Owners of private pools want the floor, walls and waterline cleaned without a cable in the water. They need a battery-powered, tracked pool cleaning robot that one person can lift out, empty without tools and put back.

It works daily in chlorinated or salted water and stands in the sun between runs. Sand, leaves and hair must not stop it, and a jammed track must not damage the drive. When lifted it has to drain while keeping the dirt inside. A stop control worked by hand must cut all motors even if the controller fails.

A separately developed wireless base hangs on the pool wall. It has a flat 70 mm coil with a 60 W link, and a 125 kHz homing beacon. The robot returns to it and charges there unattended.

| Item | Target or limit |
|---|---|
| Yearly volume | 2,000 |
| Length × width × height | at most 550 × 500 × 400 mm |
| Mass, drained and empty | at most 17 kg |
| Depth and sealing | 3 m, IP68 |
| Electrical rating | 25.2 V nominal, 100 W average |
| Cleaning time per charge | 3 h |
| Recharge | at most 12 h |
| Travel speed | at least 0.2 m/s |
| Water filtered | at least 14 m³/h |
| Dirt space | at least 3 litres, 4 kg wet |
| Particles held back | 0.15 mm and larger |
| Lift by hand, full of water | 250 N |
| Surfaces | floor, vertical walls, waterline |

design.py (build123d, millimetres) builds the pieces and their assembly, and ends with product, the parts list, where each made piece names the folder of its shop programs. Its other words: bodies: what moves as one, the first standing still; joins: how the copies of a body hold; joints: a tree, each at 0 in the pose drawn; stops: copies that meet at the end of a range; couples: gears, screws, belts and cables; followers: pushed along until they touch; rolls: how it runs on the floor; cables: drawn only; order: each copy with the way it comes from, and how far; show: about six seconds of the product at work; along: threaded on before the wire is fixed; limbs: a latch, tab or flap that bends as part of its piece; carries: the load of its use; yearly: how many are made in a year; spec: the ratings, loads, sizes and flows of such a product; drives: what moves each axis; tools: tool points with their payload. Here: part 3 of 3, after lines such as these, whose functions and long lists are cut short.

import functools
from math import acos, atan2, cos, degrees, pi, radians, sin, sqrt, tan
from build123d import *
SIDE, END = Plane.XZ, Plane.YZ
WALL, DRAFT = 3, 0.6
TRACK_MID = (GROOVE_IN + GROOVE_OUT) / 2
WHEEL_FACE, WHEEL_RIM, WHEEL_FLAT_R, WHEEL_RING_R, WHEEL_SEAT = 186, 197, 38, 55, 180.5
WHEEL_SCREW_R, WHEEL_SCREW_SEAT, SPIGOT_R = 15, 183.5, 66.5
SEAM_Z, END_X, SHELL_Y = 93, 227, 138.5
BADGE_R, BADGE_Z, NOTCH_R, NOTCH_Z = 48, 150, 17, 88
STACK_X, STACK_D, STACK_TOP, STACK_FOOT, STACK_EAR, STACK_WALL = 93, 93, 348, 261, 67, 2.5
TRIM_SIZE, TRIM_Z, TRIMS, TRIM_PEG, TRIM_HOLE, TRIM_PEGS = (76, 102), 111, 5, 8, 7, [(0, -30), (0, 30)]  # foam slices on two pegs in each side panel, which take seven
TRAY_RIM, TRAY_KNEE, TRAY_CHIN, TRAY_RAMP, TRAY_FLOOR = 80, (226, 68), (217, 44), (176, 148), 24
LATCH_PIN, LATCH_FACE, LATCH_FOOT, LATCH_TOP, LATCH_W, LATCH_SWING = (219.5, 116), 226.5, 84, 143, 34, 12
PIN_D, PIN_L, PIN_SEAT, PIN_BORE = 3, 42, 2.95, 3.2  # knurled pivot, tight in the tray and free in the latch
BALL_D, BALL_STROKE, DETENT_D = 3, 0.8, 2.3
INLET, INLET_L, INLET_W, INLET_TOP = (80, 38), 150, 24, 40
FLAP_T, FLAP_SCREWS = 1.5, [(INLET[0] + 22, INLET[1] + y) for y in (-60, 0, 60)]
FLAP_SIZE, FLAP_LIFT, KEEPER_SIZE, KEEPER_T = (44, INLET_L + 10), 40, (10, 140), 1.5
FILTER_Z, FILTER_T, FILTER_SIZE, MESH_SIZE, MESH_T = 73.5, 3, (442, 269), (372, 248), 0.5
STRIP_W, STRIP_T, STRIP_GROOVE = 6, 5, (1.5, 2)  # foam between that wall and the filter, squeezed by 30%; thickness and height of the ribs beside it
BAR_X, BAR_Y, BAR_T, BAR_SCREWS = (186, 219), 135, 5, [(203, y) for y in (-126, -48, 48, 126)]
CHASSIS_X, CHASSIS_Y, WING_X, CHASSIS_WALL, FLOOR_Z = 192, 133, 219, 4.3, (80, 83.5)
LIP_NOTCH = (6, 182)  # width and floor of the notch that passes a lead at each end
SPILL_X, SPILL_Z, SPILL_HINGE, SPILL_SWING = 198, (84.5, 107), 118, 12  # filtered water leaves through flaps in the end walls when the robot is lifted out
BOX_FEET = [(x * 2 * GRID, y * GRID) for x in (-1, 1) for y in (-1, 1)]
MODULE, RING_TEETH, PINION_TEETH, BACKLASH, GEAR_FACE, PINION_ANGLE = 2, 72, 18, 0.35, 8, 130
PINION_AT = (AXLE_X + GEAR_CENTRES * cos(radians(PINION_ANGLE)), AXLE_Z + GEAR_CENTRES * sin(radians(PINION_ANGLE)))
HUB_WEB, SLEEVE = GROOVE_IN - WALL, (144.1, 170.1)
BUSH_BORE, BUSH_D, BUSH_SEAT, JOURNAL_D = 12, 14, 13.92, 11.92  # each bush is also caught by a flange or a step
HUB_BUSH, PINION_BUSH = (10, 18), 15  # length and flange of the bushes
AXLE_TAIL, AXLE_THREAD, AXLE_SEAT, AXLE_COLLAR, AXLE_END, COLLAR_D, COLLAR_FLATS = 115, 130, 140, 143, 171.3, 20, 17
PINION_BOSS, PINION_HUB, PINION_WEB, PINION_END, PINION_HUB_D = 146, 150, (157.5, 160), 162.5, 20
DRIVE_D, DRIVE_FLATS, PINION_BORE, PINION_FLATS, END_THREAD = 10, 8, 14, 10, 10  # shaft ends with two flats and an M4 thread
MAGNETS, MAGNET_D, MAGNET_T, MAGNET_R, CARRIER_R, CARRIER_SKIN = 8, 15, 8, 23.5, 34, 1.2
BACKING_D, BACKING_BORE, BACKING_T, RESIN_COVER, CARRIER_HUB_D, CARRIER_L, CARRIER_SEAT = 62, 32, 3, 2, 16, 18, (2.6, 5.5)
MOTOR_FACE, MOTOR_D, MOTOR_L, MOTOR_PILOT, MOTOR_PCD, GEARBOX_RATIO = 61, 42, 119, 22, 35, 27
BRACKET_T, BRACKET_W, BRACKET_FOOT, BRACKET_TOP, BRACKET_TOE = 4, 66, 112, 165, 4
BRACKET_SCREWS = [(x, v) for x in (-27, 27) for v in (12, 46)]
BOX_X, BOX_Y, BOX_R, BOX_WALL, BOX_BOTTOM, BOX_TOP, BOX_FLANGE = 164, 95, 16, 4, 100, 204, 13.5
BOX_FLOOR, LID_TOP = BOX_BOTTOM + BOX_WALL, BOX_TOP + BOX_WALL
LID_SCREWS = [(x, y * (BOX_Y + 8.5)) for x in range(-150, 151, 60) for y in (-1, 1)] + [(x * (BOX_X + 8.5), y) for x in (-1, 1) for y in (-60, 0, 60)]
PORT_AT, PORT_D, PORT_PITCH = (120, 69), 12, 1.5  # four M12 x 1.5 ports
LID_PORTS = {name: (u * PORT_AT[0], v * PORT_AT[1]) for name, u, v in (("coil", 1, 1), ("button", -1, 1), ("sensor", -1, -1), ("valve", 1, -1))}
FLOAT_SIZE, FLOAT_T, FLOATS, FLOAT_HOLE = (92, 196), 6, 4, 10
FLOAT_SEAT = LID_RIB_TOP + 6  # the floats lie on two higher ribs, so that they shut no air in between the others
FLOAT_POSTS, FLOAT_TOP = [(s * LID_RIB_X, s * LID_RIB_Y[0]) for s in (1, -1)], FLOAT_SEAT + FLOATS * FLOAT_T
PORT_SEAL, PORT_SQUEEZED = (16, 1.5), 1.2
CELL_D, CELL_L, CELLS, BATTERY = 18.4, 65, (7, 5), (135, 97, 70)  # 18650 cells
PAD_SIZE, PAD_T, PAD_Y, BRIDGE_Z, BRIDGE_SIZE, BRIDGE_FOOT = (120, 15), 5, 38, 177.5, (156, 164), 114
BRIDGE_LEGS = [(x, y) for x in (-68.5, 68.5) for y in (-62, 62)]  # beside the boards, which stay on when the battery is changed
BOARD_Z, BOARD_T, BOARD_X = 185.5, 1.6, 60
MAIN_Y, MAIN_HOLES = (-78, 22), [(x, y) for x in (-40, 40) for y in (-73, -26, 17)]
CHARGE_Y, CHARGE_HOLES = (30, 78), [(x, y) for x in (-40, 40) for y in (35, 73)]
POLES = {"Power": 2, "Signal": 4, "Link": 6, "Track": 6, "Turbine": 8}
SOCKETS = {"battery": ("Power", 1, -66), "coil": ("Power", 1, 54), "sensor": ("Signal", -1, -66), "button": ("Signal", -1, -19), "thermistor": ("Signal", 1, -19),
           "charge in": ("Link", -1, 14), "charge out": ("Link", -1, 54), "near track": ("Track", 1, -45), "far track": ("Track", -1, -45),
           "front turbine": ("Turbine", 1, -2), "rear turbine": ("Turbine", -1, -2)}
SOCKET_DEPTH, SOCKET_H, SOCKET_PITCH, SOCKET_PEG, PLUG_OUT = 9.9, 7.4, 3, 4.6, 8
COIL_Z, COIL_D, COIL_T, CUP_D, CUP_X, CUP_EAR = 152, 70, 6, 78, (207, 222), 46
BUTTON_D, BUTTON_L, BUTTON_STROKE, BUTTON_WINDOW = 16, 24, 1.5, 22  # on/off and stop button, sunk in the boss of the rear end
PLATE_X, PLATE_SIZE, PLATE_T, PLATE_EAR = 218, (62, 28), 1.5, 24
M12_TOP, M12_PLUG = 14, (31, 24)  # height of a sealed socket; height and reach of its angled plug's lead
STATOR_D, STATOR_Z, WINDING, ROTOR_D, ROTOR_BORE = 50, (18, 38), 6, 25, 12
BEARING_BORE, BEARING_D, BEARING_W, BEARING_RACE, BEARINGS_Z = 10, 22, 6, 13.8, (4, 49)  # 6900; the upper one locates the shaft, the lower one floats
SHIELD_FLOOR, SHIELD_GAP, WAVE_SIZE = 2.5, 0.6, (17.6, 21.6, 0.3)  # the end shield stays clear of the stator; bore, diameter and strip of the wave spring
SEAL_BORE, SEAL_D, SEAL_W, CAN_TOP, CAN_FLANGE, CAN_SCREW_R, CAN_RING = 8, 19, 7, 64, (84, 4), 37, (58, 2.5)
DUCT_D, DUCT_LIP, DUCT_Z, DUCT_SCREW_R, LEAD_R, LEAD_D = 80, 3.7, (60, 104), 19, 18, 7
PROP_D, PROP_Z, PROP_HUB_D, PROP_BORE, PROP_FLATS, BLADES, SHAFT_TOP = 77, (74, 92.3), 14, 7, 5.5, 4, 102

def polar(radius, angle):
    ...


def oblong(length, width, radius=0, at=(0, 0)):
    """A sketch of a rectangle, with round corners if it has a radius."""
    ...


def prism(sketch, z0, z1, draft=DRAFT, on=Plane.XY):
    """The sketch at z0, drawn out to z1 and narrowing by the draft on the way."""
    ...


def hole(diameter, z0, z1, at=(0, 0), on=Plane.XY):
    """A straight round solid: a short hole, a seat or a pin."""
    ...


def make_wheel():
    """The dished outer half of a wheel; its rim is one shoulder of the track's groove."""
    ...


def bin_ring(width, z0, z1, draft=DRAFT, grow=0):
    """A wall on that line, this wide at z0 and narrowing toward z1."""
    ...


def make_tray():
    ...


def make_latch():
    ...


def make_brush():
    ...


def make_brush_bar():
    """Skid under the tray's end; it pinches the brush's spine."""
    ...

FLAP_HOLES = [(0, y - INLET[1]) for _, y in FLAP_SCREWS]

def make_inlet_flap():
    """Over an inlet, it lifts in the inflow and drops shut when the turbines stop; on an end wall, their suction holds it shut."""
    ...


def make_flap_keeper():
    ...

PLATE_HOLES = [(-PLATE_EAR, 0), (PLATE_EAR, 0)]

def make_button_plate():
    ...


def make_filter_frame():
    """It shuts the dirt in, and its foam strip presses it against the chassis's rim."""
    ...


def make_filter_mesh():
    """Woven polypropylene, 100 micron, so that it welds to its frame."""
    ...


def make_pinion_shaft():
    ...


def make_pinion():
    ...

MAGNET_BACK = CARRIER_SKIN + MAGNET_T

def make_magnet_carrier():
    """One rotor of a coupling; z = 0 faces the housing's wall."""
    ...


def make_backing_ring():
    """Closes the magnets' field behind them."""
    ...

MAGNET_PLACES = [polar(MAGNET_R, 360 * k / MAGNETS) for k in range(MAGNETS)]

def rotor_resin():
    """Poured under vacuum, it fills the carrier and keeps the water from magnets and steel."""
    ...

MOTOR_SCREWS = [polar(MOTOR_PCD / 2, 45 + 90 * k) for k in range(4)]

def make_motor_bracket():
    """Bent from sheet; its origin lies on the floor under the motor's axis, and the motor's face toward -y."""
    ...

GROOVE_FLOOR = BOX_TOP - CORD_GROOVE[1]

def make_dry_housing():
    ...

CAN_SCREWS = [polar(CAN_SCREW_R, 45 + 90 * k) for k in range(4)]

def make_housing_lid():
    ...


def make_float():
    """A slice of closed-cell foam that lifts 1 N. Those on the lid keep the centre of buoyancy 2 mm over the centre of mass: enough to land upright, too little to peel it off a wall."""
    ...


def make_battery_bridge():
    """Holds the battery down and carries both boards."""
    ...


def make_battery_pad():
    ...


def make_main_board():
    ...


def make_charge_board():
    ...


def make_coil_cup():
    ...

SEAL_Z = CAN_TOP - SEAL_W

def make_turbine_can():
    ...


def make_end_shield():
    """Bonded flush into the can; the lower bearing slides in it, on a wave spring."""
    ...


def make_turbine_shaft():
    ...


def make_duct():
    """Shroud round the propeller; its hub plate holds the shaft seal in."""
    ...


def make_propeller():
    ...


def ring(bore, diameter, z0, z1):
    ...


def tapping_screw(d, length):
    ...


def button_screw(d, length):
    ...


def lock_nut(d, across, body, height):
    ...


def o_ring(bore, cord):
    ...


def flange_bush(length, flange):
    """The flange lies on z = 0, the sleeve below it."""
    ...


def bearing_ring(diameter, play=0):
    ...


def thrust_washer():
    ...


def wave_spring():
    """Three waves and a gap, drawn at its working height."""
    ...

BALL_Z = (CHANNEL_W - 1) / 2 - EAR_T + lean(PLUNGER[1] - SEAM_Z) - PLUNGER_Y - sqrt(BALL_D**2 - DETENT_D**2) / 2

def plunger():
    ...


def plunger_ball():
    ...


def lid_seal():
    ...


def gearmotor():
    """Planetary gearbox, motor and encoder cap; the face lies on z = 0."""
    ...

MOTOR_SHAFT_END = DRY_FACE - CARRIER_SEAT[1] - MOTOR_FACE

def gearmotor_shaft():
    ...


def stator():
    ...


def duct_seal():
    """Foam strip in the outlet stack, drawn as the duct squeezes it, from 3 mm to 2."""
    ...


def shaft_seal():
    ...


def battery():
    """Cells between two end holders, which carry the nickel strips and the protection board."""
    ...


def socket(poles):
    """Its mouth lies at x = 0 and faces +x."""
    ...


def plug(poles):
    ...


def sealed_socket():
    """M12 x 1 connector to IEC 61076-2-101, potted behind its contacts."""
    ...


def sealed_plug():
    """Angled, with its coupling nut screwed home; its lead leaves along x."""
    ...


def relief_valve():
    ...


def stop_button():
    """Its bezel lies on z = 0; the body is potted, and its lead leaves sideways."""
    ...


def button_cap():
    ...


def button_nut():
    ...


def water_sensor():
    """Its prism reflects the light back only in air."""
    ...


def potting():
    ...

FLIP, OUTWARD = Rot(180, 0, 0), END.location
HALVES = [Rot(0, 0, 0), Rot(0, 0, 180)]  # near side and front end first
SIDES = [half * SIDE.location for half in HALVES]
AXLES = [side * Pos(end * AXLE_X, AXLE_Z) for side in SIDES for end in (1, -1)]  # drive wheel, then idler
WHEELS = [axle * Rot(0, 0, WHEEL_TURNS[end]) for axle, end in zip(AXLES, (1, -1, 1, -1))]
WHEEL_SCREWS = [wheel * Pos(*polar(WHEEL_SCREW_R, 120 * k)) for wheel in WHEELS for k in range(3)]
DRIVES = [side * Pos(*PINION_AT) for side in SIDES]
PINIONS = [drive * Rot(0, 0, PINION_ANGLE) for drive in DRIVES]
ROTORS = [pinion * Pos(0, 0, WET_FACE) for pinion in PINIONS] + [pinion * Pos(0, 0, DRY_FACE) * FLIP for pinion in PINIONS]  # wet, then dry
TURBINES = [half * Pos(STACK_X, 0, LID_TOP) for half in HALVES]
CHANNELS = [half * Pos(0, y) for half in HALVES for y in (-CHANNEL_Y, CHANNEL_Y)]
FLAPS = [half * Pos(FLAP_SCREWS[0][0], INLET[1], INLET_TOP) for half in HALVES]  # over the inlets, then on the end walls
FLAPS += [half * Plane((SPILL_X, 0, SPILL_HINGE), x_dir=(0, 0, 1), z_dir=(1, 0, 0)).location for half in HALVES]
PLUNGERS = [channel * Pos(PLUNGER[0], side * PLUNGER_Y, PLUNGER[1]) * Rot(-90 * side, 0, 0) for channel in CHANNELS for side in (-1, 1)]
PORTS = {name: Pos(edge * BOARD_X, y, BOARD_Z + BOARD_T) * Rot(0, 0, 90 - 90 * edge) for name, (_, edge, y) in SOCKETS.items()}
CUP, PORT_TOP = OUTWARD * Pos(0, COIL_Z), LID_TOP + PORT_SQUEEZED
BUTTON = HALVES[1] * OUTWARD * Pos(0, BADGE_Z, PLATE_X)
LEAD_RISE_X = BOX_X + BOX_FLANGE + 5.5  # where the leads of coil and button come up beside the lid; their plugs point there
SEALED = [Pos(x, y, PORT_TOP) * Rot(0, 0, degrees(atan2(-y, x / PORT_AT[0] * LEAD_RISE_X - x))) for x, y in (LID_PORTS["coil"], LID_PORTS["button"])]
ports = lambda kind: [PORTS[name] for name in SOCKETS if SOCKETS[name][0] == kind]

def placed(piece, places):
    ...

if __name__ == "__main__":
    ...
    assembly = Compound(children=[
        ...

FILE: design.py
        *placed(flange_bush(*HUB_BUSH), [w * p for w in WHEELS for p in (Pos(0, 0, SLEEVE[0]) * FLIP, Pos(0, 0, SLEEVE[1]))]),  # Hub bush
        *placed(ring(5.3, 15, 0, 1.2), [a * Pos(0, 0, AXLE_END) for a in AXLES]),  # Hub washer
        *placed(button_screw(5, 10), [a * Pos(0, 0, AXLE_END + 1.2) for a in AXLES]),  # Hub screw
        *placed(ring(5, 6, -8, 0), [s * Pos(0, 0, WHEEL_SEAT) for s in WHEEL_SCREWS]),  # Hub insert
        *placed(make_wheel(), WHEELS),  # Wheel
        *placed(button_screw(5, 10), [s * Pos(0, 0, WHEEL_SCREW_SEAT) for s in WHEEL_SCREWS]),  # Wheel screw
        *placed(ring(BUSH_BORE, BUSH_D, -PINION_BUSH, 0), [d * Pos(0, 0, PINION_BOSS) for d in DRIVES]),  # Pinion bush
        *placed(make_pinion_shaft(), PINIONS),  # Pinion shaft
        *placed(thrust_washer(), [d * Pos(0, 0, PINION_BOSS) for d in DRIVES]),  # Thrust washer
        *placed(make_pinion(), PINIONS),  # Pinion
        *placed(button_screw(4, 10), [p * Pos(0, 0, PINION_WEB[1]) for p in PINIONS]),  # Pinion screw
        *placed(make_magnet_carrier(), ROTORS),  # Magnet carrier
        *placed(hole(MAGNET_D, 0, MAGNET_T), [r * Pos(*at, CARRIER_SKIN) for r in ROTORS for at in MAGNET_PLACES]),  # Magnet
        *placed(make_backing_ring(), [r * Pos(0, 0, MAGNET_BACK) for r in ROTORS]),  # Backing ring
        *placed(rotor_resin(), ROTORS),  # Rotor resin
        *placed(button_screw(4, 10), [r * Pos(0, 0, CARRIER_SEAT[0]) * FLIP for r in ROTORS]),  # Rotor screw
        *placed(gearmotor(), [d * Pos(0, 0, MOTOR_FACE) for d in DRIVES]),  # Gearmotor
        *placed(gearmotor_shaft(), [p * Pos(0, 0, MOTOR_FACE) for p in PINIONS]),  # Gearmotor shaft
        *placed(make_motor_bracket(), [h * Pos(PINION_AT[0], 0) for h in HALVES]),  # Motor bracket
        *placed(button_screw(4, 10), [d * Pos(*at, MOTOR_FACE + BRACKET_T) for d in DRIVES for at in MOTOR_SCREWS]),  # Motor screw
        *placed(tapping_screw(3.5, 13), [h * Pos(PINION_AT[0] + x, -v, BRACKET_FOOT + BRACKET_T) for h in HALVES for x, v in BRACKET_SCREWS]),  # Bracket screw
        Pos(0, 0, 0) * make_dry_housing(),  # Dry housing-1
        *placed(tapping_screw(4.2, 16), [Pos(*at, FLOOR_Z[0]) * FLIP for at in BOX_FEET]),  # Housing screw
        Pos(0, 0, BOX_FLOOR) * battery(),  # Battery-1
        *placed(make_battery_pad(), [h * Pos(0, PAD_Y, BOX_FLOOR + BATTERY[2]) for h in HALVES]),  # Battery pad
        Pos(0, 0, 0) * make_battery_bridge(),  # Battery bridge-1
        *placed(tapping_screw(3.5, 13), [Pos(*at, BRIDGE_FOOT + WALL) for at in BRIDGE_LEGS]),  # Bridge screw
        Pos(0, 0, BOARD_Z) * make_main_board(),  # Main board-1
        Pos(0, 0, BOARD_Z) * make_charge_board(),  # Charge board-1
        *placed(tapping_screw(2.9, 9.5), [Pos(*at, BOARD_Z + BOARD_T) for at in MAIN_HOLES + CHARGE_HOLES]),  # Board screw
        *placed(socket(POLES["Power"]), ports("Power")),  # Power socket
        *placed(socket(POLES["Signal"]), ports("Signal")),  # Signal socket
        *placed(socket(POLES["Link"]), ports("Link")),  # Link socket
        *placed(socket(POLES["Track"]), ports("Track")),  # Track socket
        *placed(socket(POLES["Turbine"]), ports("Turbine")),  # Turbine socket
        *placed(plug(POLES["Power"]), ports("Power")),  # Power plug
        *placed(plug(POLES["Signal"]), ports("Signal")),  # Signal plug
        *placed(plug(POLES["Link"]), ports("Link")),  # Link plug
        *placed(plug(POLES["Track"]), ports("Track")),  # Track plug
        *placed(plug(POLES["Turbine"]), ports("Turbine")),  # Turbine plug
        Pos(0, BRIDGE_SIZE[1] / 2 - 13, BRIDGE_Z) * prism(oblong(60, 24, 5), 0, -10, 15),  # Desiccant-1
        Pos(0, 0, GROOVE_FLOOR) * lid_seal(),  # Lid seal-1
        Pos(0, 0, 0) * make_housing_lid(),  # Housing lid-1
        *placed(tapping_screw(3.5, 16), [Pos(*at, LID_TOP) for at in LID_SCREWS]),  # Lid screw
        *placed(make_float(), [Pos(0, 0, FLOAT_SEAT + k * FLOAT_T) for k in range(FLOATS)]),  # Float
        *placed(ring(5.3, 15, 0, 1.2), [Pos(*at, FLOAT_TOP) for at in FLOAT_POSTS]),  # Float washer
        *placed(tapping_screw(4.2, 16), [Pos(*at, FLOAT_TOP + 1.2) for at in FLOAT_POSTS]),  # Float screw
        *placed(ring(PORT_D, PORT_SEAL[0], 0, PORT_SEAL[1]), [Pos(*at, LID_TOP) for at in LID_PORTS.values()]),  # Port seal
        *placed(sealed_socket(), SEALED),  # Sealed socket
        *placed(sealed_plug(), SEALED),  # Sealed plug
        Pos(*LID_PORTS["valve"], PORT_TOP) * relief_valve(),  # Relief valve-1
        Pos(*LID_PORTS["sensor"], PORT_TOP) * water_sensor(),  # Water sensor-1
        *placed(ring(4, LEAD_D + 0.4, -BOX_WALL, 0), [t * Pos(LEAD_R, 0) for t in TURBINES]),  # Lead seal
        *placed(make_turbine_can(), TURBINES),  # Turbine can
        *placed(o_ring(*CAN_RING), [t * Pos(0, 0, 2 - CAN_RING[1] / 2) for t in TURBINES]),  # Can seal
        *placed(tapping_screw(3.5, 13), [t * Pos(*at, CAN_FLANGE[1]) for t in TURBINES for at in CAN_SCREWS]),  # Can screw
        *placed(make_end_shield(), TURBINES),  # End shield
        *placed(stator(), TURBINES),  # Turbine stator
        *placed(ring(ROTOR_BORE, ROTOR_D, *STATOR_Z), TURBINES),  # Turbine rotor
        *placed(make_turbine_shaft(), TURBINES),  # Turbine shaft
        *placed(bearing_ring(BEARING_D, 0.03), [t * Pos(0, 0, z) for t in TURBINES for z in BEARINGS_Z]),  # Bearing outer ring
        *placed(bearing_ring(BEARING_BORE), [t * Pos(0, 0, z) for t in TURBINES for z in BEARINGS_Z]),  # Bearing inner ring
        *placed(wave_spring(), [t * Pos(0, 0, SHIELD_FLOOR) for t in TURBINES]),  # Wave spring
        *placed(shaft_seal(), [t * Pos(0, 0, SEAL_Z) for t in TURBINES]),  # Shaft seal
        *placed(duct_seal(), TURBINES),  # Duct seal
        *placed(make_duct(), TURBINES),  # Duct
        *placed(tapping_screw(2.9, 13), [t * Pos(*polar(DUCT_SCREW_R, 120 * k), CAN_TOP + WALL) for t in TURBINES for k in range(3)]),  # Duct screw
        *placed(make_propeller(), TURBINES),  # Propeller
        *placed(ring(5.3, 10, 0, 1), [t * Pos(0, 0, PROP_Z[1]) for t in TURBINES]),  # Propeller washer
        *placed(lock_nut(5, 8, 4.7, 6.2), [t * Pos(0, 0, PROP_Z[1] + 1) for t in TURBINES]),  # Propeller nut
        CUP * make_coil_cup(),  # Coil cup-1
        CUP * Pos(0, 0, CUP_X[1] - 2.5 - COIL_T) * hole(COIL_D, 0, COIL_T),  # Charging coil-1
        CUP * potting(),  # Potting-1
        *placed(tapping_screw(3.5, 16), [CUP * Pos(y, 0, CUP_X[0] + WALL) for y in (-CUP_EAR, CUP_EAR)]),  # Coil screw
        BUTTON * make_button_plate(),  # Button plate-1
        BUTTON * Pos(0, 0, PLATE_T) * stop_button(),  # Stop button-1
        BUTTON * Pos(0, 0, PLATE_T) * button_cap(),  # Button cap-1
        BUTTON * button_nut(),  # Button nut-1
        *placed(tapping_screw(3.5, 13), [BUTTON * Pos(*at, PLATE_T) for at in PLATE_HOLES]),  # Plate screw
        Pos(0, 0, 0) * make_tray(),  # Tray-1
        Pos(0, 0, 0) * make_filter_frame(),  # Filter frame-1
        Pos(0, 0, FILTER_Z - MESH_T) * make_filter_mesh(),  # Filter mesh-1
        Pos(0, 0, FILTER_Z - FILTER_T) * bin_ring(STRIP_W, 0, -STRIP_T, 0),  # Filter seal-1
        *placed(make_inlet_flap(), FLAPS),  # Inlet flap
        *placed(make_flap_keeper(), [f * Pos(0, 0, FLAP_T) for f in FLAPS]),  # Flap keeper
        *placed(tapping_screw(3.5, 13), [f * Pos(*at, FLAP_T + KEEPER_T) for f in FLAPS for at in FLAP_HOLES]),  # Flap screw
        *placed(make_brush(), HALVES),  # Brush
        *placed(make_brush_bar(), HALVES),  # Brush bar
        *placed(tapping_screw(3.5, 16), [h * Pos(*at, TRAY_CHIN[1] - BAR_T) * FLIP for h in HALVES for at in BAR_SCREWS]),  # Bar screw
        *placed(make_latch(), CHANNELS),  # Latch
        *placed(plunger(), PLUNGERS),  # Plunger
        *placed(plunger_ball(), [p * Pos(0, 0, BALL_Z) for p in PLUNGERS]),  # Plunger ball
        *placed(hole(PIN_D, 0, PIN_L), [c * SIDE.location * Pos(*LATCH_PIN, -PIN_L / 2) for c in CHANNELS]),  # Latch pin
    ])


# ---------------------------------------------------------------- the product


def copies(name, count, group=0):
    """The names of one group of copies: copies("Magnet", 8, 1) are Magnet-9 to Magnet-16."""
    return [f"{name}-{group * count + k + 1}" for k in range(count)]


def each(group, *names):
    """One copy of each of these pieces, for this side, wheel or latch."""
    return [f"{name}-{group + 1}" for name in names]


def point(place, *at):
    return [round(v, 2) for v in (place * Pos(*at)).position]


def way(place, *direction):
    return [round(b - a, 3) for a, b in zip(place.position, (place * Pos(*direction)).position)]


def put(names, direction=None, travel=30):
    names = [names] if isinstance(names, str) else names
    return {"put": names, "from": direction, "travel": travel} if direction else {"put": names}


def group(name, steps, direction, travel):
    return [{"group": name, "steps": steps}, put(f"@{name}", direction, travel)]


def made(material, finish, *names, **more):
    return {name: {"folder": name.lower().replace(" ", "_"), "material": material, "finish": finish, **more} for name in names}


def bought(what, *names, **more):
    return {name: {"bought": what, **more} for name in names}


def thread(male, d, pitch, z0, z1, at=(0, 0)):
    return {"male": male, "d": d, "pitch": pitch, "from": [*at, z0], "to": [*at, z1]}


WHITE, BLUE, GREY, BLACK = "#f2f2f5 plastic", "#2f8ad4 plastic", "#9b9da0 plastic", "black plastic"
A4 = {"finish": "stainless steel", "material": "stainless steel 316"}
NYLON = {"finish": BLACK, "material": "PA6"}
BEARING_POLYMER = {"finish": BLACK, "material": "PPS-GF40"}  # a lubricated PPS compound that doesn't swell in water
GEARMOTOR = "planetary gearmotor 42 mm, 24 V 20 W, 27:1, 111 rpm, 1.4 N m, with Hall encoder"
TURBINE_MOTOR = "frameless brushless motor 50 x 20, 24 V 30 W, 2600 rpm, 0.11 N m, with Hall sensors"
STOP_BUTTON = "latching push button 16 mm, IP68, 36 V 2 A, with ring lamp and potted lead"
BALL_PLUNGER = "press-in ball plunger 4 x 5, stainless, 3 to 6 N"
UP, DOWN = [0, 0, 1], [0, 0, -1]
SIDE_NAMES, END_NAMES = ("near", "far"), ("front", "rear")
FLAP_RANGES = {**{f"{end} flap": FLAP_LIFT for end in END_NAMES}, **{f"{end} drain flap": SPILL_SWING for end in END_NAMES}}
WHEEL_NAMES = [f"{side} {wheel}" for side in SIDE_NAMES for wheel in ("drive wheel", "idler")]
LATCH_NAMES = [f"latch {k + 1}" for k in range(4)]
PORT_COPIES = {name: f"{kind} {{}}-{[n for n in SOCKETS if SOCKETS[n][0] == kind].index(name) + 1}" for name, (kind, _, _) in SOCKETS.items()}
BOARD_OF = {name: "Charge board-1" if y > CHARGE_Y[0] else "Main board-1" for name, (_, _, y) in SOCKETS.items()}
RATIO = RING_TEETH / PINION_TEETH

pieces = {
    **made("ASA", WHITE, "Shell", "Chassis", "Side panel", "Brush bar"),
    **made("ASA", BLUE, "Wheel", "Louvre", "Panel foot"),
    **made("ASA", GREY, "Outlet stack"),
    **made("PP-GF30", BLUE, "Handle"),
    **made("PP-GF30", BLACK, "Duct", "Propeller"),
    **made("PP", BLUE, "Tray"),
    **made("PP", WHITE, "Filter frame"),
    **made("TPU", GREY, "Track"),
    **made("HDPE", BLACK, "Track guide"),
    **made("acetal (POM)", BLUE, "Hub"),
    **made("acetal (POM)", "#b4b5b6 plastic", "Latch"),

    **made("acetal (POM)", WHITE, "Pinion"),
    **made("PBT-GF30", BLACK, "Magnet carrier", "Turbine can", "End shield"),
    **made("PC-ABS V0", "dark grey plastic", "Battery bridge", "Coil cup"),
    **made("PP-GF30", "dark grey plastic", "Dry housing"),
    **made("PP-GF30", "dark grey plastic", "Housing lid", threads=[thread(False, PORT_D, PORT_PITCH, LID_TOP, BOX_TOP - 5, at) for at in LID_PORTS.values()]),
    **made("silicone", "#c9cacc rubber", "Brush"),
    **made("rubber EPDM", "black rubber", "Inlet flap", "Vent flap"),
    **made("foam", "dark grey foam", "Battery pad", "Float", "Trim float"),
    **made("fabric", "white fabric", "Filter mesh"),
    **made("stainless steel 316", "stainless steel", "Stub axle", "Pinion shaft", "Turbine shaft", "Flap keeper", "Button plate"),
    **made("steel DC01", "zinc steel", "Backing ring"),
    **made("aluminium 5052-H32", "aluminium", "Motor bracket"),
    **made("FR4", "green plastic", "Main board", "Charge board"),
    **bought("TAPPING 2.9x9.5", "Board screw", **A4),
    **bought("TAPPING 2.9x13", "Duct screw", **A4),
    **bought("TAPPING 3.5x13", "Bracket screw", "Bridge screw", "Can screw", "Flap screw", "Plate screw", **A4),
    **bought("TAPPING 3.5x16", "Stack screw", "Lid screw", "Coil screw", "Bar screw", **A4),
    **bought("TAPPING 3.5x19", "Shell screw", **A4),
    **bought("TAPPING 3.5x32", "Guide screw", **A4),
    **bought("TAPPING 4.2x16", "Housing screw", "Float screw", **A4),
    **bought("TAPPING 4.2x13", "Panel screw", **A4),
    **bought("TAPPING 4.8x19", "Handle screw", **A4),
    **bought("ISO7380 M4x10 with locking patch", "Pinion screw", "Rotor screw", "Motor screw", **A4),
    **bought("ISO7380 M5x10 with locking patch", "Hub screw", "Wheel screw", **A4),
    **bought("ISO7040 M8", "Axle nut", **A4),
    **bought("ISO7040 M5", "Propeller nut", **A4),
    **bought("ISO7089 M8", "Axle washer", **A4),
    **bought("ISO7089 M5", "Propeller washer", **A4),
    **bought("large washer ISO 7093 M5", "Hub washer", "Float washer", **A4),
    **bought("hinge pin 3 x 42, knurled at one end", "Latch pin", **A4),
    **bought(BALL_PLUNGER, "Plunger", "Plunger ball", **A4),
    **bought("wave spring 17.6 x 21.6 x 0.3 for a 22 mm bearing, 2.8 high when free, 40 N at 1.5", "Wave spring", finish="steel", material="stainless steel 304", flexible=True),
    **bought("INSERT M5x8", "Hub insert", **A4),
    **bought("MAGNET 15x8", "Magnet"),  # neodymium N42
    **bought("BEARING 6900", "Bearing outer ring", "Bearing inner ring"),
    **bought("ORING 58x2.5", "Can seal", material="rubber EPDM"),
    **bought("sealed panel socket M12, IP68, 4 poles, 4 A, with lead", "Sealed socket", grams=18, threads=[thread(True, PORT_D, PORT_PITCH, 0, -8), thread(True, PORT_D, 1, M12_TOP, 5)], **A4),
    **bought("angled cable plug M12, IP68, 4 poles, 4 A", "Sealed plug", grams=14, threads=[thread(False, PORT_D, 1, 6, M12_TOP)], **NYLON),
    **bought("pressure relief valve M12, IP68, opens outward at 0.3 bar", "Relief valve", grams=20, threads=[thread(True, PORT_D, PORT_PITCH, 0, -8)], **A4),
    **bought(STOP_BUTTON, "Stop button", grams=20, threads=[thread(True, BUTTON_D, 1, 0, -12)], **A4),
    **bought(STOP_BUTTON, "Button cap", finish="red plastic", material="PC", grams=1),
    **bought("thin panel nut M16 x 1", "Button nut", threads=[thread(False, BUTTON_D, 1, 0, -3)], **A4),
    **bought("sealing strip 6 x 5, soft closed-cell EPDM foam, joined to a ring", "Filter seal", finish="dark grey foam", material="foam"),
    **bought("polymer flange bush 12 x 14 x 10, flange 18 x 1", "Hub bush", **BEARING_POLYMER),
    **bought("polymer sleeve bush 12 x 14 x 15", "Pinion bush", **BEARING_POLYMER),
    **bought("polymer thrust washer 12 x 24 x 1.5", "Thrust washer", **BEARING_POLYMER),
    **bought("flat sealing washer 12 x 16 x 1.5, EPDM", "Port seal", finish="black rubber", material="rubber EPDM"),
    **bought("O-ring 315 x 4, EPDM", "Lid seal", finish="black rubber", material="rubber EPDM"),
    **bought("twin-lip shaft seal 8 x 19 x 7, NBR, stainless spring", "Shaft seal", finish="black rubber", material="rubber NBR"),
    **bought("cable sealing grommet 4 x 7, EPDM", "Lead seal", finish="black rubber", material="rubber EPDM"),
    **bought("sealing plug for a 7 mm hole, EPDM", "Hole plug", finish="black rubber", material="rubber EPDM"),
    **bought("self-adhesive sealing strip 6 x 3, soft closed-cell EPDM foam", "Duct seal", finish="dark grey foam", material="foam"),
    **bought(GEARMOTOR, "Gearmotor", finish="steel", grams=700, threads=[thread(False, 4, 0.7, 0, -8, at) for at in MOTOR_SCREWS]),
    **bought(GEARMOTOR, "Gearmotor shaft", finish="steel", grams=20, threads=[thread(False, 4, 0.7, MOTOR_SHAFT_END, MOTOR_SHAFT_END - END_THREAD)]),
    **bought(TURBINE_MOTOR, "Turbine stator", finish="copper", grams=240),
    **bought(TURBINE_MOTOR, "Turbine rotor", finish="steel", grams=60),
    **bought("lithium-ion battery pack 7S5P 25.2 V 13 Ah, with protection board and thermistor", "Battery", finish="#2e9e5b plastic", grams=1800),
    **bought("wireless power receiver coil 70 mm on ferrite, 24 uH 60 W, with lead", "Charging coil", finish="copper", grams=95),
    **bought("epoxy potting resin", "Potting", finish=BLACK, grams=35),
    **bought("epoxy casting resin for service under water", "Rotor resin", finish=BLACK, grams=17),
    **bought("optical water sensor M12, 3.3 V, with lead", "Water sensor", finish="clear", material="PC", grams=8, threads=[thread(True, PORT_D, PORT_PITCH, 0, -8)]),
    **bought("self-adhesive silica gel bag, 10 g", "Desiccant", finish="#d9c9a0 paper", grams=10),
}
for name, poles in POLES.items():
    pieces |= bought(f"Micro-Fit 3.0 right-angle socket, {poles} poles, 8.5 A", f"{name} socket", grams=1 + poles / 4, **NYLON)
    pieces |= bought(f"Micro-Fit 3.0 keyed plug, {poles} poles, 8.5 A", f"{name} plug", grams=1 + poles / 4, **NYLON)

rotor = lambda k: [*each(k, "Magnet carrier", "Backing ring", "Rotor resin", "Rotor screw"), *copies("Magnet", MAGNETS, k)]
bodies = {"frame": ["Chassis-1"]}
joints, couples, drives, stops, followers = [], [], [], [], []
joins = [
    ["Charging coil-1", "Coil cup-1", "glue"], ["Potting-1", "Coil cup-1", "glue"], ["Desiccant-1", "Battery bridge-1", "glue"], *[[pad, "Battery-1", "glue"] for pad in copies("Battery pad", 2)],
    ["Filter mesh-1", "Filter frame-1", "weld"], ["Filter seal-1", "Filter frame-1", "press"], ["Filter seal-1", "Tray-1", "rests"],
    *[[copy.format("socket"), BOARD_OF[name], "solder"] for name, copy in PORT_COPIES.items()],
    *[[copy.format("plug"), copy.format("socket"), "snap"] for copy in PORT_COPIES.values()],
]

for k, name in enumerate(WHEEL_NAMES):
    bodies[name] = [*each(k, "Hub", "Wheel"), *copies("Hub bush", 2, k), *copies("Hub insert", 3, k), *copies("Wheel screw", 3, k)]
    joints.append({"name": name, "type": "hinge", "on": "frame", "moves": name, "at": point(AXLES[k], 0, 0, TRACK_MID), "axis": [0, 1, 0]})
    joins += [[copy, f"Hub-{k + 1}", "press"] for copy in copies("Hub bush", 2, k) + copies("Hub insert", 3, k)]  # the inserts are knurled and melted in
    joins += [*([*each(k, "Rotor resin", piece), "glue"] for piece in ("Magnet carrier", "Backing ring")), *([magnet, f"Backing ring-{k + 1}", "magnet"] for magnet in copies("Magnet", MAGNETS, k))]

for k, side in enumerate(SIDE_NAMES):
    wheel, idler = WHEEL_NAMES[2 * k : 2 * k + 2]
    # Only the magnets join the wet rotor to the dry one, through the housing's wall, and they slip at 2 N m; the two are listed as one body
    name = f"{side} pinion"
    bodies[name] = [*each(k, "Pinion shaft", "Pinion", "Pinion screw", "Gearmotor shaft"), *rotor(k), *rotor(k + 2)]
    joints.append({"name": name, "type": "hinge", "on": "frame", "moves": name, "at": point(DRIVES[k], 0, 0, PINION_BOSS), "axis": [0, 1, 0]})
    joins += [[f"Pinion bush-{k + 1}", "Chassis-1", "press"], [f"Hole plug-{k + 1}", "Chassis-1", "press"], [*each(k, "Side panel", "Panel foot"), "snap"], *([copy, f"Panel foot-{k + 1}", "press"] for copy in copies("Trim float", TRIMS, k))]
    couples += [
        {"follows": name, "drive": wheel, "ratio": RATIO, "between": [f"Pinion-{k + 1}", f"Hub-{2 * k + 1}"]},
        {"follows": idler, "drive": wheel, "between": [f"Hub-{2 * k + 2}", f"Hub-{2 * k + 1}"], "belt": f"Track-{k + 1}"},
    ]
    # The gearmotor gives (1.4 - 0.15 of thrust friction) x 4 x 0.9 = 4.5 N m at the wheel; the coupling's slip sets the peak, 84 N on the lugs in mesh.
    drives.append({"joint": wheel, "by": each(k, "Gearmotor", "Gearmotor shaft"), "rated": 4, "peak": 6.5, "speed": round(3000 * 6 / GEARBOX_RATIO / RATIO)})

for k, end in enumerate(END_NAMES):
    name, upper, inner = f"{end} turbine", copies("Bearing outer ring", 2, k)[1], copies("Bearing inner ring", 2, k)
    shaft, can = each(k, "Turbine shaft", "Turbine can")
    bodies[name] = [shaft, *each(k, "Turbine rotor", "Propeller", "Propeller washer", "Propeller nut"), *inner]
    joints.append({"name": name, "type": "hinge", "on": "frame", "moves": name, "at": point(TURBINES[k], 0, 0, BEARINGS_Z[1]), "axis": UP})
    joins += [[f"Turbine rotor-{k + 1}", shaft, "glue"], *([copy, shaft, "press"] for copy in inner)]
    joins += [[f"Turbine stator-{k + 1}", can, "glue"], [upper, can, "glue"], [f"End shield-{k + 1}", can, "glue"], [f"Shaft seal-{k + 1}", can, "press"], [f"Lead seal-{k + 1}", "Housing lid-1", "press"], [f"Duct seal-{k + 1}", f"Outlet stack-{k + 1}", "glue"]]
    drives.append({"joint": name, "by": each(k, "Turbine stator", "Turbine rotor"), "rated": 0.1, "peak": 0.15, "speed": 2600 * 6})

bodies["button"] = ["Button cap-1"]
joints.append({"name": "button", "type": "slide", "on": "frame", "moves": "button", "at": point(BUTTON, 0, 0, PLATE_T), "axis": way(BUTTON, 0, 0, -1), "range": [0, BUTTON_STROKE], "holds_by": ["Button cap-1", "Stop button-1"]})

bodies["tray"] = ["Tray-1", "Filter frame-1", "Filter mesh-1", "Filter seal-1", *copies("Flap screw", 6), *copies("Bar screw", 8), *copies("Latch pin", 4)]
bodies["tray"] += [copy for k in range(2) for copy in each(k, "Inlet flap", "Flap keeper", "Brush", "Brush bar")]
joints.append({"name": "tray", "type": "slide", "on": "frame", "moves": "tray", "at": [0, 0, SEAM_Z], "axis": DOWN, "range": [0, 60], "comes_out": True, "lifted": True,
               "after": {name: LATCH_SWING for name in LATCH_NAMES}, "holds_by": ["Latch-1", "Louvre-1"]})
for k, (name, place) in enumerate(zip(LATCH_NAMES, CHANNELS)):
    bodies[name] = [f"Latch-{k + 1}", *copies("Plunger", 2, k)]
    joints.append({"name": name, "type": "hinge", "on": "tray", "moves": name, "at": point(place, LATCH_PIN[0], 0, LATCH_PIN[1]), "axis": way(place, 0, 1, 0), "range": [0, LATCH_SWING],
                   "holds_by": [f"Plunger ball-{2 * k + 1}", "Tray-1"]})
    joins += [[f"Latch pin-{k + 1}", "Tray-1", "press"], *([copy, f"Latch-{k + 1}", "press"] for copy in copies("Plunger", 2, k))]
    stops += [{"joint": name, "at": 0, "between": each(k, "Latch", "Louvre")}, {"joint": name, "at": LATCH_SWING, "between": [f"Latch-{k + 1}", "Tray-1"]}]
for k, place in enumerate(PLUNGERS):
    name = f"ball {k + 1}"
    bodies[name] = each(k, "Plunger ball")
    joints.append({"name": name, "type": "slide", "on": LATCH_NAMES[k // 2], "moves": name, "at": point(place, 0, 0, BALL_Z), "axis": way(place, 0, 0, -1), "range": [0, BALL_STROKE]})
    followers.append({"joint": name, "between": [*bodies[name], "Tray-1"], "toward": -1})


def rotor_steps(k, back):
    """Magnets of alternating pole and their ring go in from the back, and are potted."""
    return [put(f"Magnet carrier-{k + 1}"), put(copies("Magnet", MAGNETS, k), back), put(f"Backing ring-{k + 1}", back), {"put": each(k, "Rotor resin"), "in_place": "poured"}]


def axle_steps(k):
    """Axles and wet drive of one side."""
    out, inward, n = way(SIDES[k], 0, 0, 1), way(SIDES[k], 0, 0, -1), k + 1
    steps = [put(copies("Stub axle", 2, k), out, 40), put(copies("Axle washer", 2, k), inward), put(copies("Axle nut", 2, k), inward)]
    steps += [put(f"Pinion bush-{n}", out), put(f"Thrust washer-{n}", out), put(f"Pinion shaft-{n}", out, 60), *group(f"wet rotor {n}", rotor_steps(k, out), inward, 30)]
    return steps + [put(f"Rotor screw-{n}", inward), put(f"Pinion-{n}", out), put(f"Pinion screw-{n}", out)]


def side_steps(k):
    """Guide, hubs, track, wheels and side panel of one side: all of it goes on, and comes off, from outside."""
    out, inward, n = way(SIDES[k], 0, 0, 1), way(SIDES[k], 0, 0, -1), k + 1
    steps = [put(f"Track guide-{n}", out), put(copies("Guide screw", 2, k), out, 40)]
    for w in (2 * k, 2 * k + 1):
        inner, outer = copies("Hub bush", 2, w)
        steps += group(f"hub {w + 1}", [put(f"Hub-{w + 1}"), put(inner, inward), put(outer, out), put(copies("Hub insert", 3, w), out)], out, 50)
    steps += [put(copies("Hub washer", 2, k), out), put(copies("Hub screw", 2, k), out), put(f"Track-{n}", out, 80), put(copies("Wheel", 2, k), out, 60), put(copies("Wheel screw", 6, k), out)]
    return steps + [put(f"Panel foot-{n}", out, 90), put(copies("Panel screw", 4, k), out, 90), *(put(copy, out, 90) for copy in copies("Trim float", TRIMS, k)), put(f"Side panel-{n}", out, 90)]


def drive_steps(k):
    """A gearmotor with its bracket and dry rotor goes into the housing."""
    out, inward, n = way(SIDES[k], 0, 0, 1), way(SIDES[k], 0, 0, -1), k + 1
    steps = [put(each(k, "Gearmotor", "Gearmotor shaft")), put(f"Motor bracket-{n}", out, 90), put(copies("Motor screw", 4, k), out)]
    steps += [*group(f"dry rotor {n}", rotor_steps(k + 2, inward), out, 30), put(f"Rotor screw-{k + 3}", out)]
    return [*group(f"drive {n}", steps, UP, 120), put(copies("Bracket screw", 4, k), UP, 100)]


def turbine_steps(k):
    n, bearings = k + 1, list(zip(copies("Bearing inner ring", 2, k), copies("Bearing outer ring", 2, k)))
    shaft = [put(f"Turbine shaft-{n}"), put(f"Turbine rotor-{n}", UP, 90), put(list(bearings[0]), DOWN), put(list(bearings[1]), UP, 60)]
    steps = [put(f"Turbine can-{n}"), put(f"Turbine stator-{n}", DOWN, 50), *group(f"shaft {n}", shaft, DOWN, 110), put(f"Wave spring-{n}", DOWN), put(f"End shield-{n}", DOWN), put(f"Can seal-{n}", DOWN), put(f"Shaft seal-{n}", UP, 55)]
    return [put(f"Lead seal-{n}", UP), *group(f"turbine {n}", steps, UP, 30), put(copies("Can screw", 4, k), UP), put(f"Duct-{n}", UP, 50), put(copies("Duct screw", 3, k), UP, 50),
            put(f"Propeller-{n}", UP, 40), put(f"Propeller washer-{n}", UP), put(f"Propeller nut-{n}", UP)]


def board_steps(board):
    return group(board[:-2].lower(), [put(board), put([copy.format("socket") for name, copy in PORT_COPIES.items() if BOARD_OF[name] == board], UP)], UP, 40)


tray_steps = [put("Tray-1"), put(copies("Inlet flap", 2), UP, 60), put(copies("Flap keeper", 2), UP, 60), put(copies("Flap screw", 6), UP, 60)]
for k, half in enumerate(HALVES):
    tray_steps += group(f"brush {k + 1}", [put(f"Brush bar-{k + 1}"), {"put": [f"Brush-{k + 1}"], "path": [[0, 0, 3], way(half, -30, 0, 0)]}], DOWN, 30)
for k, place in enumerate(CHANNELS):
    plungers = [put(each(p, "Plunger", "Plunger ball"), way(PLUNGERS[p], 0, 0, 1)) for p in (2 * k, 2 * k + 1)]
    tray_steps += group(LATCH_NAMES[k], [put(f"Latch-{k + 1}"), *plungers], way(place, 1, 0, 0), 30)
tray_steps += [put(copies("Bar screw", 8), DOWN), put(copies("Latch pin", 4), [0, 1, 0], 50), *group("filter", [put("Filter frame-1"), put("Filter mesh-1", UP), put("Filter seal-1", DOWN)], UP, 70)]

order = [
    put("Chassis-1"), *axle_steps(0), *axle_steps(1), *[put(f"Hole plug-{k + 1}", way(side, 0, 0, 1)) for k, side in enumerate(SIDES)], *side_steps(0), *side_steps(1),
    *[put(names, way(half, 1, 0, 0)) for k, half in enumerate(HALVES, 2) for names in (each(k, "Inlet flap"), each(k, "Flap keeper"), copies("Flap screw", 3, k))],
    put("Dry housing-1", UP, 140), put(copies("Housing screw", 4), DOWN), *drive_steps(0), *drive_steps(1),
    put("Battery-1", UP, 120), put(copies("Battery pad", 2), UP, 50), *group("bridge", [put("Battery bridge-1"), put("Desiccant-1", DOWN)], UP, 110), put(copies("Bridge screw", 4), UP, 110),
    *board_steps("Main board-1"), *board_steps("Charge board-1"), put(copies("Board screw", len(MAIN_HOLES + CHARGE_HOLES)), UP),
    put("Lid seal-1", UP),
    {"group": "lid", "steps": [put("Housing lid-1"), put(copies("Port seal", len(LID_PORTS)), UP), put([*copies("Sealed socket", 2), "Water sensor-1", "Relief valve-1"], UP), *turbine_steps(0), *turbine_steps(1)]},
    *[put([copy.format("plug") for name, copy in PORT_COPIES.items() if SOCKETS[name][1] == edge], [edge, 0, 0], 15) for edge in (1, -1)],  # with the lid held over the housing
    put("@lid", UP, 40),
    put(copies("Lid screw", len(LID_SCREWS)), UP), *[put(copy, UP, 100) for copy in copies("Float", FLOATS)], put(copies("Float washer", 2), UP), put(copies("Float screw", 2), UP),
    *group("coil", [put("Coil cup-1"), put("Charging coil-1", [-1, 0, 0]), {"put": ["Potting-1"], "in_place": "poured"}], [1, 0, 0], 30),
    put(copies("Coil screw", 2), [1, 0, 0]),
    *group("button", [put("Button plate-1"), put(["Stop button-1", "Button cap-1"], [-1, 0, 0]), put("Button nut-1", [1, 0, 0])], [-1, 0, 0], 30),
    put(copies("Plate screw", 2), [-1, 0, 0]), put(copies("Sealed plug", 2), UP),  # both leads drop into the notches of the lip, and plug in from outside
    *group("shell", [put("Shell-1"), put(copies("Vent flap", 2), UP), put("Handle-1", UP), put(copies("Handle screw", 2), DOWN, 60), put(copies("Outlet stack", 2), DOWN, 100), put(copies("Duct seal", 2), DOWN, 100), put(copies("Stack screw", 4), DOWN)], UP, 240),
    *[put(copies(name, count, k), way(half, 1, 0, 0)) for k, half in enumerate(HALVES) for name, count in (("Louvre", 2), ("Shell screw", 4))],
    {"group": "tray", "steps": tray_steps},
    {**put("@tray", DOWN, 150), "aside": {f"Latch-{k + 1}": way(place, 4.5, 0, 0) for k, place in enumerate(CHANNELS)}},
]


def lead(d, finish, *stations):
    return {"d": d, "finish": finish, "through": [["frame", list(at), list(direction)] for at, direction in stations]}


def mouth(name, sense=-1):
    """Where a cable enters its plug; with sense 1, where it leaves it."""
    return point(PORTS[name], PLUG_OUT, 0, SOCKET_H / 2), way(PORTS[name], sense, 0, 0)


MOTOR_TOP, MOTOR_LEAD_Y, LEAD_Z = PINION_AT[1] + MOTOR_D / 2, MOTOR_L - MOTOR_FACE - 16, BOARD_Z + BOARD_T + SOCKET_H / 2
TURBINE_LEAD_X, NOTCH_X = STACK_X + LEAD_R, CHASSIS_X + 4
# Each lead from the lid has a loop, so that the lid can be raised a hand's width to unplug it. Its contacts go into the plug after it has passed its seal.
TURBINE_LOOP = [((TURBINE_LEAD_X, 0, LID_TOP + STATOR_Z[0] - WINDING), DOWN), ((TURBINE_LEAD_X, 0, BOX_TOP), DOWN), ((TURBINE_LEAD_X + 15, 0, 189), (1, 0, 0)),
                ((148, 16, 189), (0, 1, 0)), ((132, 32, 189), (-1, 0, 0)), ((102, 32, 189), (-1, 0, 0)), ((86, 16, 189), (0, -1, 0))]
PORT_LOOP = [((*PORT_AT, PORT_TOP - 8), DOWN), *(((PORT_AT[0] + x, PORT_AT[1], z), direction) for x, z, direction in ((15, 186, (1, 0, 0)), (30, 171, DOWN), (15, 156, (-1, 0, 0)), (-26, 170, (-0.6, 0, 0.8))))]
BUTTON_LOOP = [((*LID_PORTS["button"], PORT_TOP - 8), DOWN), ((-130, 58, 187), (-0.7, -0.7, 0)), ((-148, 25, 178), (0, -1, 0)), ((-125, -4, 176), (1, -0.3, 0))]


def outer_lead(k, *start):
    """From the coil or the button up through the notch in the lip, to its plug on the lid."""
    rise = [((NOTCH_X, 0, LIP_NOTCH[1] - 6), UP), ((LEAD_RISE_X, 0, LID_TOP + 4), UP)]
    return lead(4, "black rubber", *((point(HALVES[k], *at), way(HALVES[k], *direction)) for at, direction in (*start, *rise)), (point(SEALED[k], M12_PLUG[1], 0, M12_PLUG[0]), way(SEALED[k], -1, 0, 0)))


# Rails
#   Pack, 25.2 V (21 to 29.4), 5 A in use, behind its own protection and the main board's 7.5 A fuse: battery cable, 2 x 1 mm2.
#   Drives, the pack's voltage through a MOSFET that only the latched button turns on; with the button out, the pack gives less than 0.1 mA.
#   Logic, 3.3 V 0.5 A, stepped down from the drives' rail or, at the base, from the coil: controller with radio, motion sensor, Hall sensors, water sensor, homing receiver.
#   Charge, 1.67 A and then 29.25 V, from the coil through the charge board's rectifier and its current and voltage loops: coil cable 2 x 0.75 mm2, link cable 6 x 0.5 mm2.
#     It is off until the controller has read the thermistor, and ends at 0.3 A; two MOSFETs short the coil whenever the rectified voltage passes 44 V.
# Loads and inputs
#   Each gearmotor, 1.1 A (2 A when its coupling slips): an H-bridge DRV8871 of 3.6 A; its encoder goes to two inputs; one cable of 6 cores.
#   Each turbine, 1.4 A (2 A peak): a three-phase bridge DRV8313 of 2.5 A; its Hall sensors go to three inputs; one cable of 8 cores.
#   Stop button: cuts the drives' rail without the controller; its lamp has one output; cable of 4 cores.
#   Water sensor: one input, cable of 3 cores. The pack's thermistor: one analogue input, cable of 2 cores.
#   Homing: two pick-up coils on the main board, crossed, give the bearing of the base's 125 kHz beacon. There is no brake or fan.
cables = [
    lead(4, "red rubber", ((BATTERY[0] / 2, -36, BOX_FLOOR + BATTERY[2] - 4), (1, 0, 0)), ((BATTERY[0] / 2 + 19, -51, 180), (0, -0.83, 0.56)), mouth("battery")),
    lead(4, "black rubber", ((PINION_AT[0], MOTOR_LEAD_Y, MOTOR_TOP), UP), ((PINION_AT[0], MOTOR_LEAD_Y - 16, MOTOR_TOP + 16), (0, -1, 0)), ((PINION_AT[0], -15, MOTOR_TOP + 16), (0, -1, 0)), mouth("near track")),
    lead(4, "black rubber", ((-PINION_AT[0], -MOTOR_LEAD_Y, MOTOR_TOP), UP), ((25 - PINION_AT[0], SOCKETS["far track"][2], LEAD_Z), (1, 0, 0)), mouth("far track")),
    *[lead(4, "black rubber", *((point(half, *at), way(half, *direction)) for at, direction in TURBINE_LOOP), mouth(f"{end} turbine")) for half, end in zip(HALVES, END_NAMES)],
    lead(2.5, "black rubber", *((point(HALVES[1], *at), way(HALVES[1], *direction)) for at, direction in PORT_LOOP), mouth("sensor")),
    lead(3.5, "red rubber", mouth("charge out", 1), ((-BOARD_X - PLUG_OUT - 20, 34, LEAD_Z), (0, -1, 0)), mouth("charge in")),
    lead(2.5, "black rubber", ((BATTERY[0] / 2, SOCKETS["thermistor"][2], BOX_FLOOR + BATTERY[2] - 4), (1, 0, 0)), ((BATTERY[0] / 2 + 17, SOCKETS["thermistor"][2], 180), UP), mouth("thermistor")),
    outer_lead(0, ((CUP_X[0] + 1, 0, COIL_Z), (-1, 0, 0))), lead(4, "black rubber", *PORT_LOOP, mouth("coil")),
    outer_lead(1, ((NOTCH_X + 3, 0, BADGE_Z + BUTTON_D / 2 - 1), UP)), lead(3, "black rubber", *BUTTON_LOOP, mouth("button")),
]

product = {
    "name": "Cordless tracked pool cleaning robot",
    "yearly": 2000,
    "pieces": pieces,
    "bodies": bodies,
    "joins": joins,
    "joints": joints,
    "stops": stops,
    "couples": couples,
    "followers": followers,
    "limbs": [{"name": name, "of": f"Inlet flap-{k + 1}", "box": [[-FLAP_SIZE[0], -FLAP_SIZE[1], -1], [-KEEPER_SIZE[0] / 2 - 1, FLAP_SIZE[1], FLAP_T + 1]],
               "at": point(FLAPS[k], -KEEPER_SIZE[0] / 2 - 1, 0, FLAP_T), "axis": way(FLAPS[k], 0, 1, 0), "range": [0, swing]} for k, (name, swing) in enumerate(FLAP_RANGES.items())],
    "drives": drives,
    "tools": [{"on": "Tray-1", "at": [0, 0, TRAY_FLOOR + WALL], "payload_kg": 4}],  # four litres of wet debris
    "carries": [{"on": ["Tray-1"], "newtons": 60}],  # debris and the water that stays round it
    "rolls": {"along": [1, 0, 0], "wheels": [[name, f"Wheel-{k + 1}"] for k, name in enumerate(WHEEL_NAMES)]},
    "cables": cables,
    "order": order,
    "show": [
        {"move": {"front turbine": 720, "rear turbine": 720, "front flap": FLAP_LIFT, "rear flap": FLAP_LIFT}, "seconds": 1},
        {"move": {"roll": 400, "front turbine": 2880, "rear turbine": 2880}, "seconds": 2.5, "steady": True},
        {"move": {"roll": 0, "front turbine": 5040, "rear turbine": 5040}, "seconds": 2.5, "steady": True},
    ],
    "spec": {"size": [500, 440, 359], "grams": 15000, "volts": 25.2, "watts": 100, "ip": 68, "run_hours": 3,
             "loads": [{"on": "Handle-1", "newtons": 250, "way": UP}, {"joint": "near drive wheel", "newton_metres": 6.5}],  # lifted out while full of water; a jammed track
             "flows": [{"of": "water", "bar": 0.04, "in": point(half, *INLET, TRAY_FLOOR + 2), "out": point(half, STACK_X + 30, 0, STACK_TOP - 10), "open": {"front flap": FLAP_LIFT, "rear flap": FLAP_LIFT}} for half in HALVES]},
}
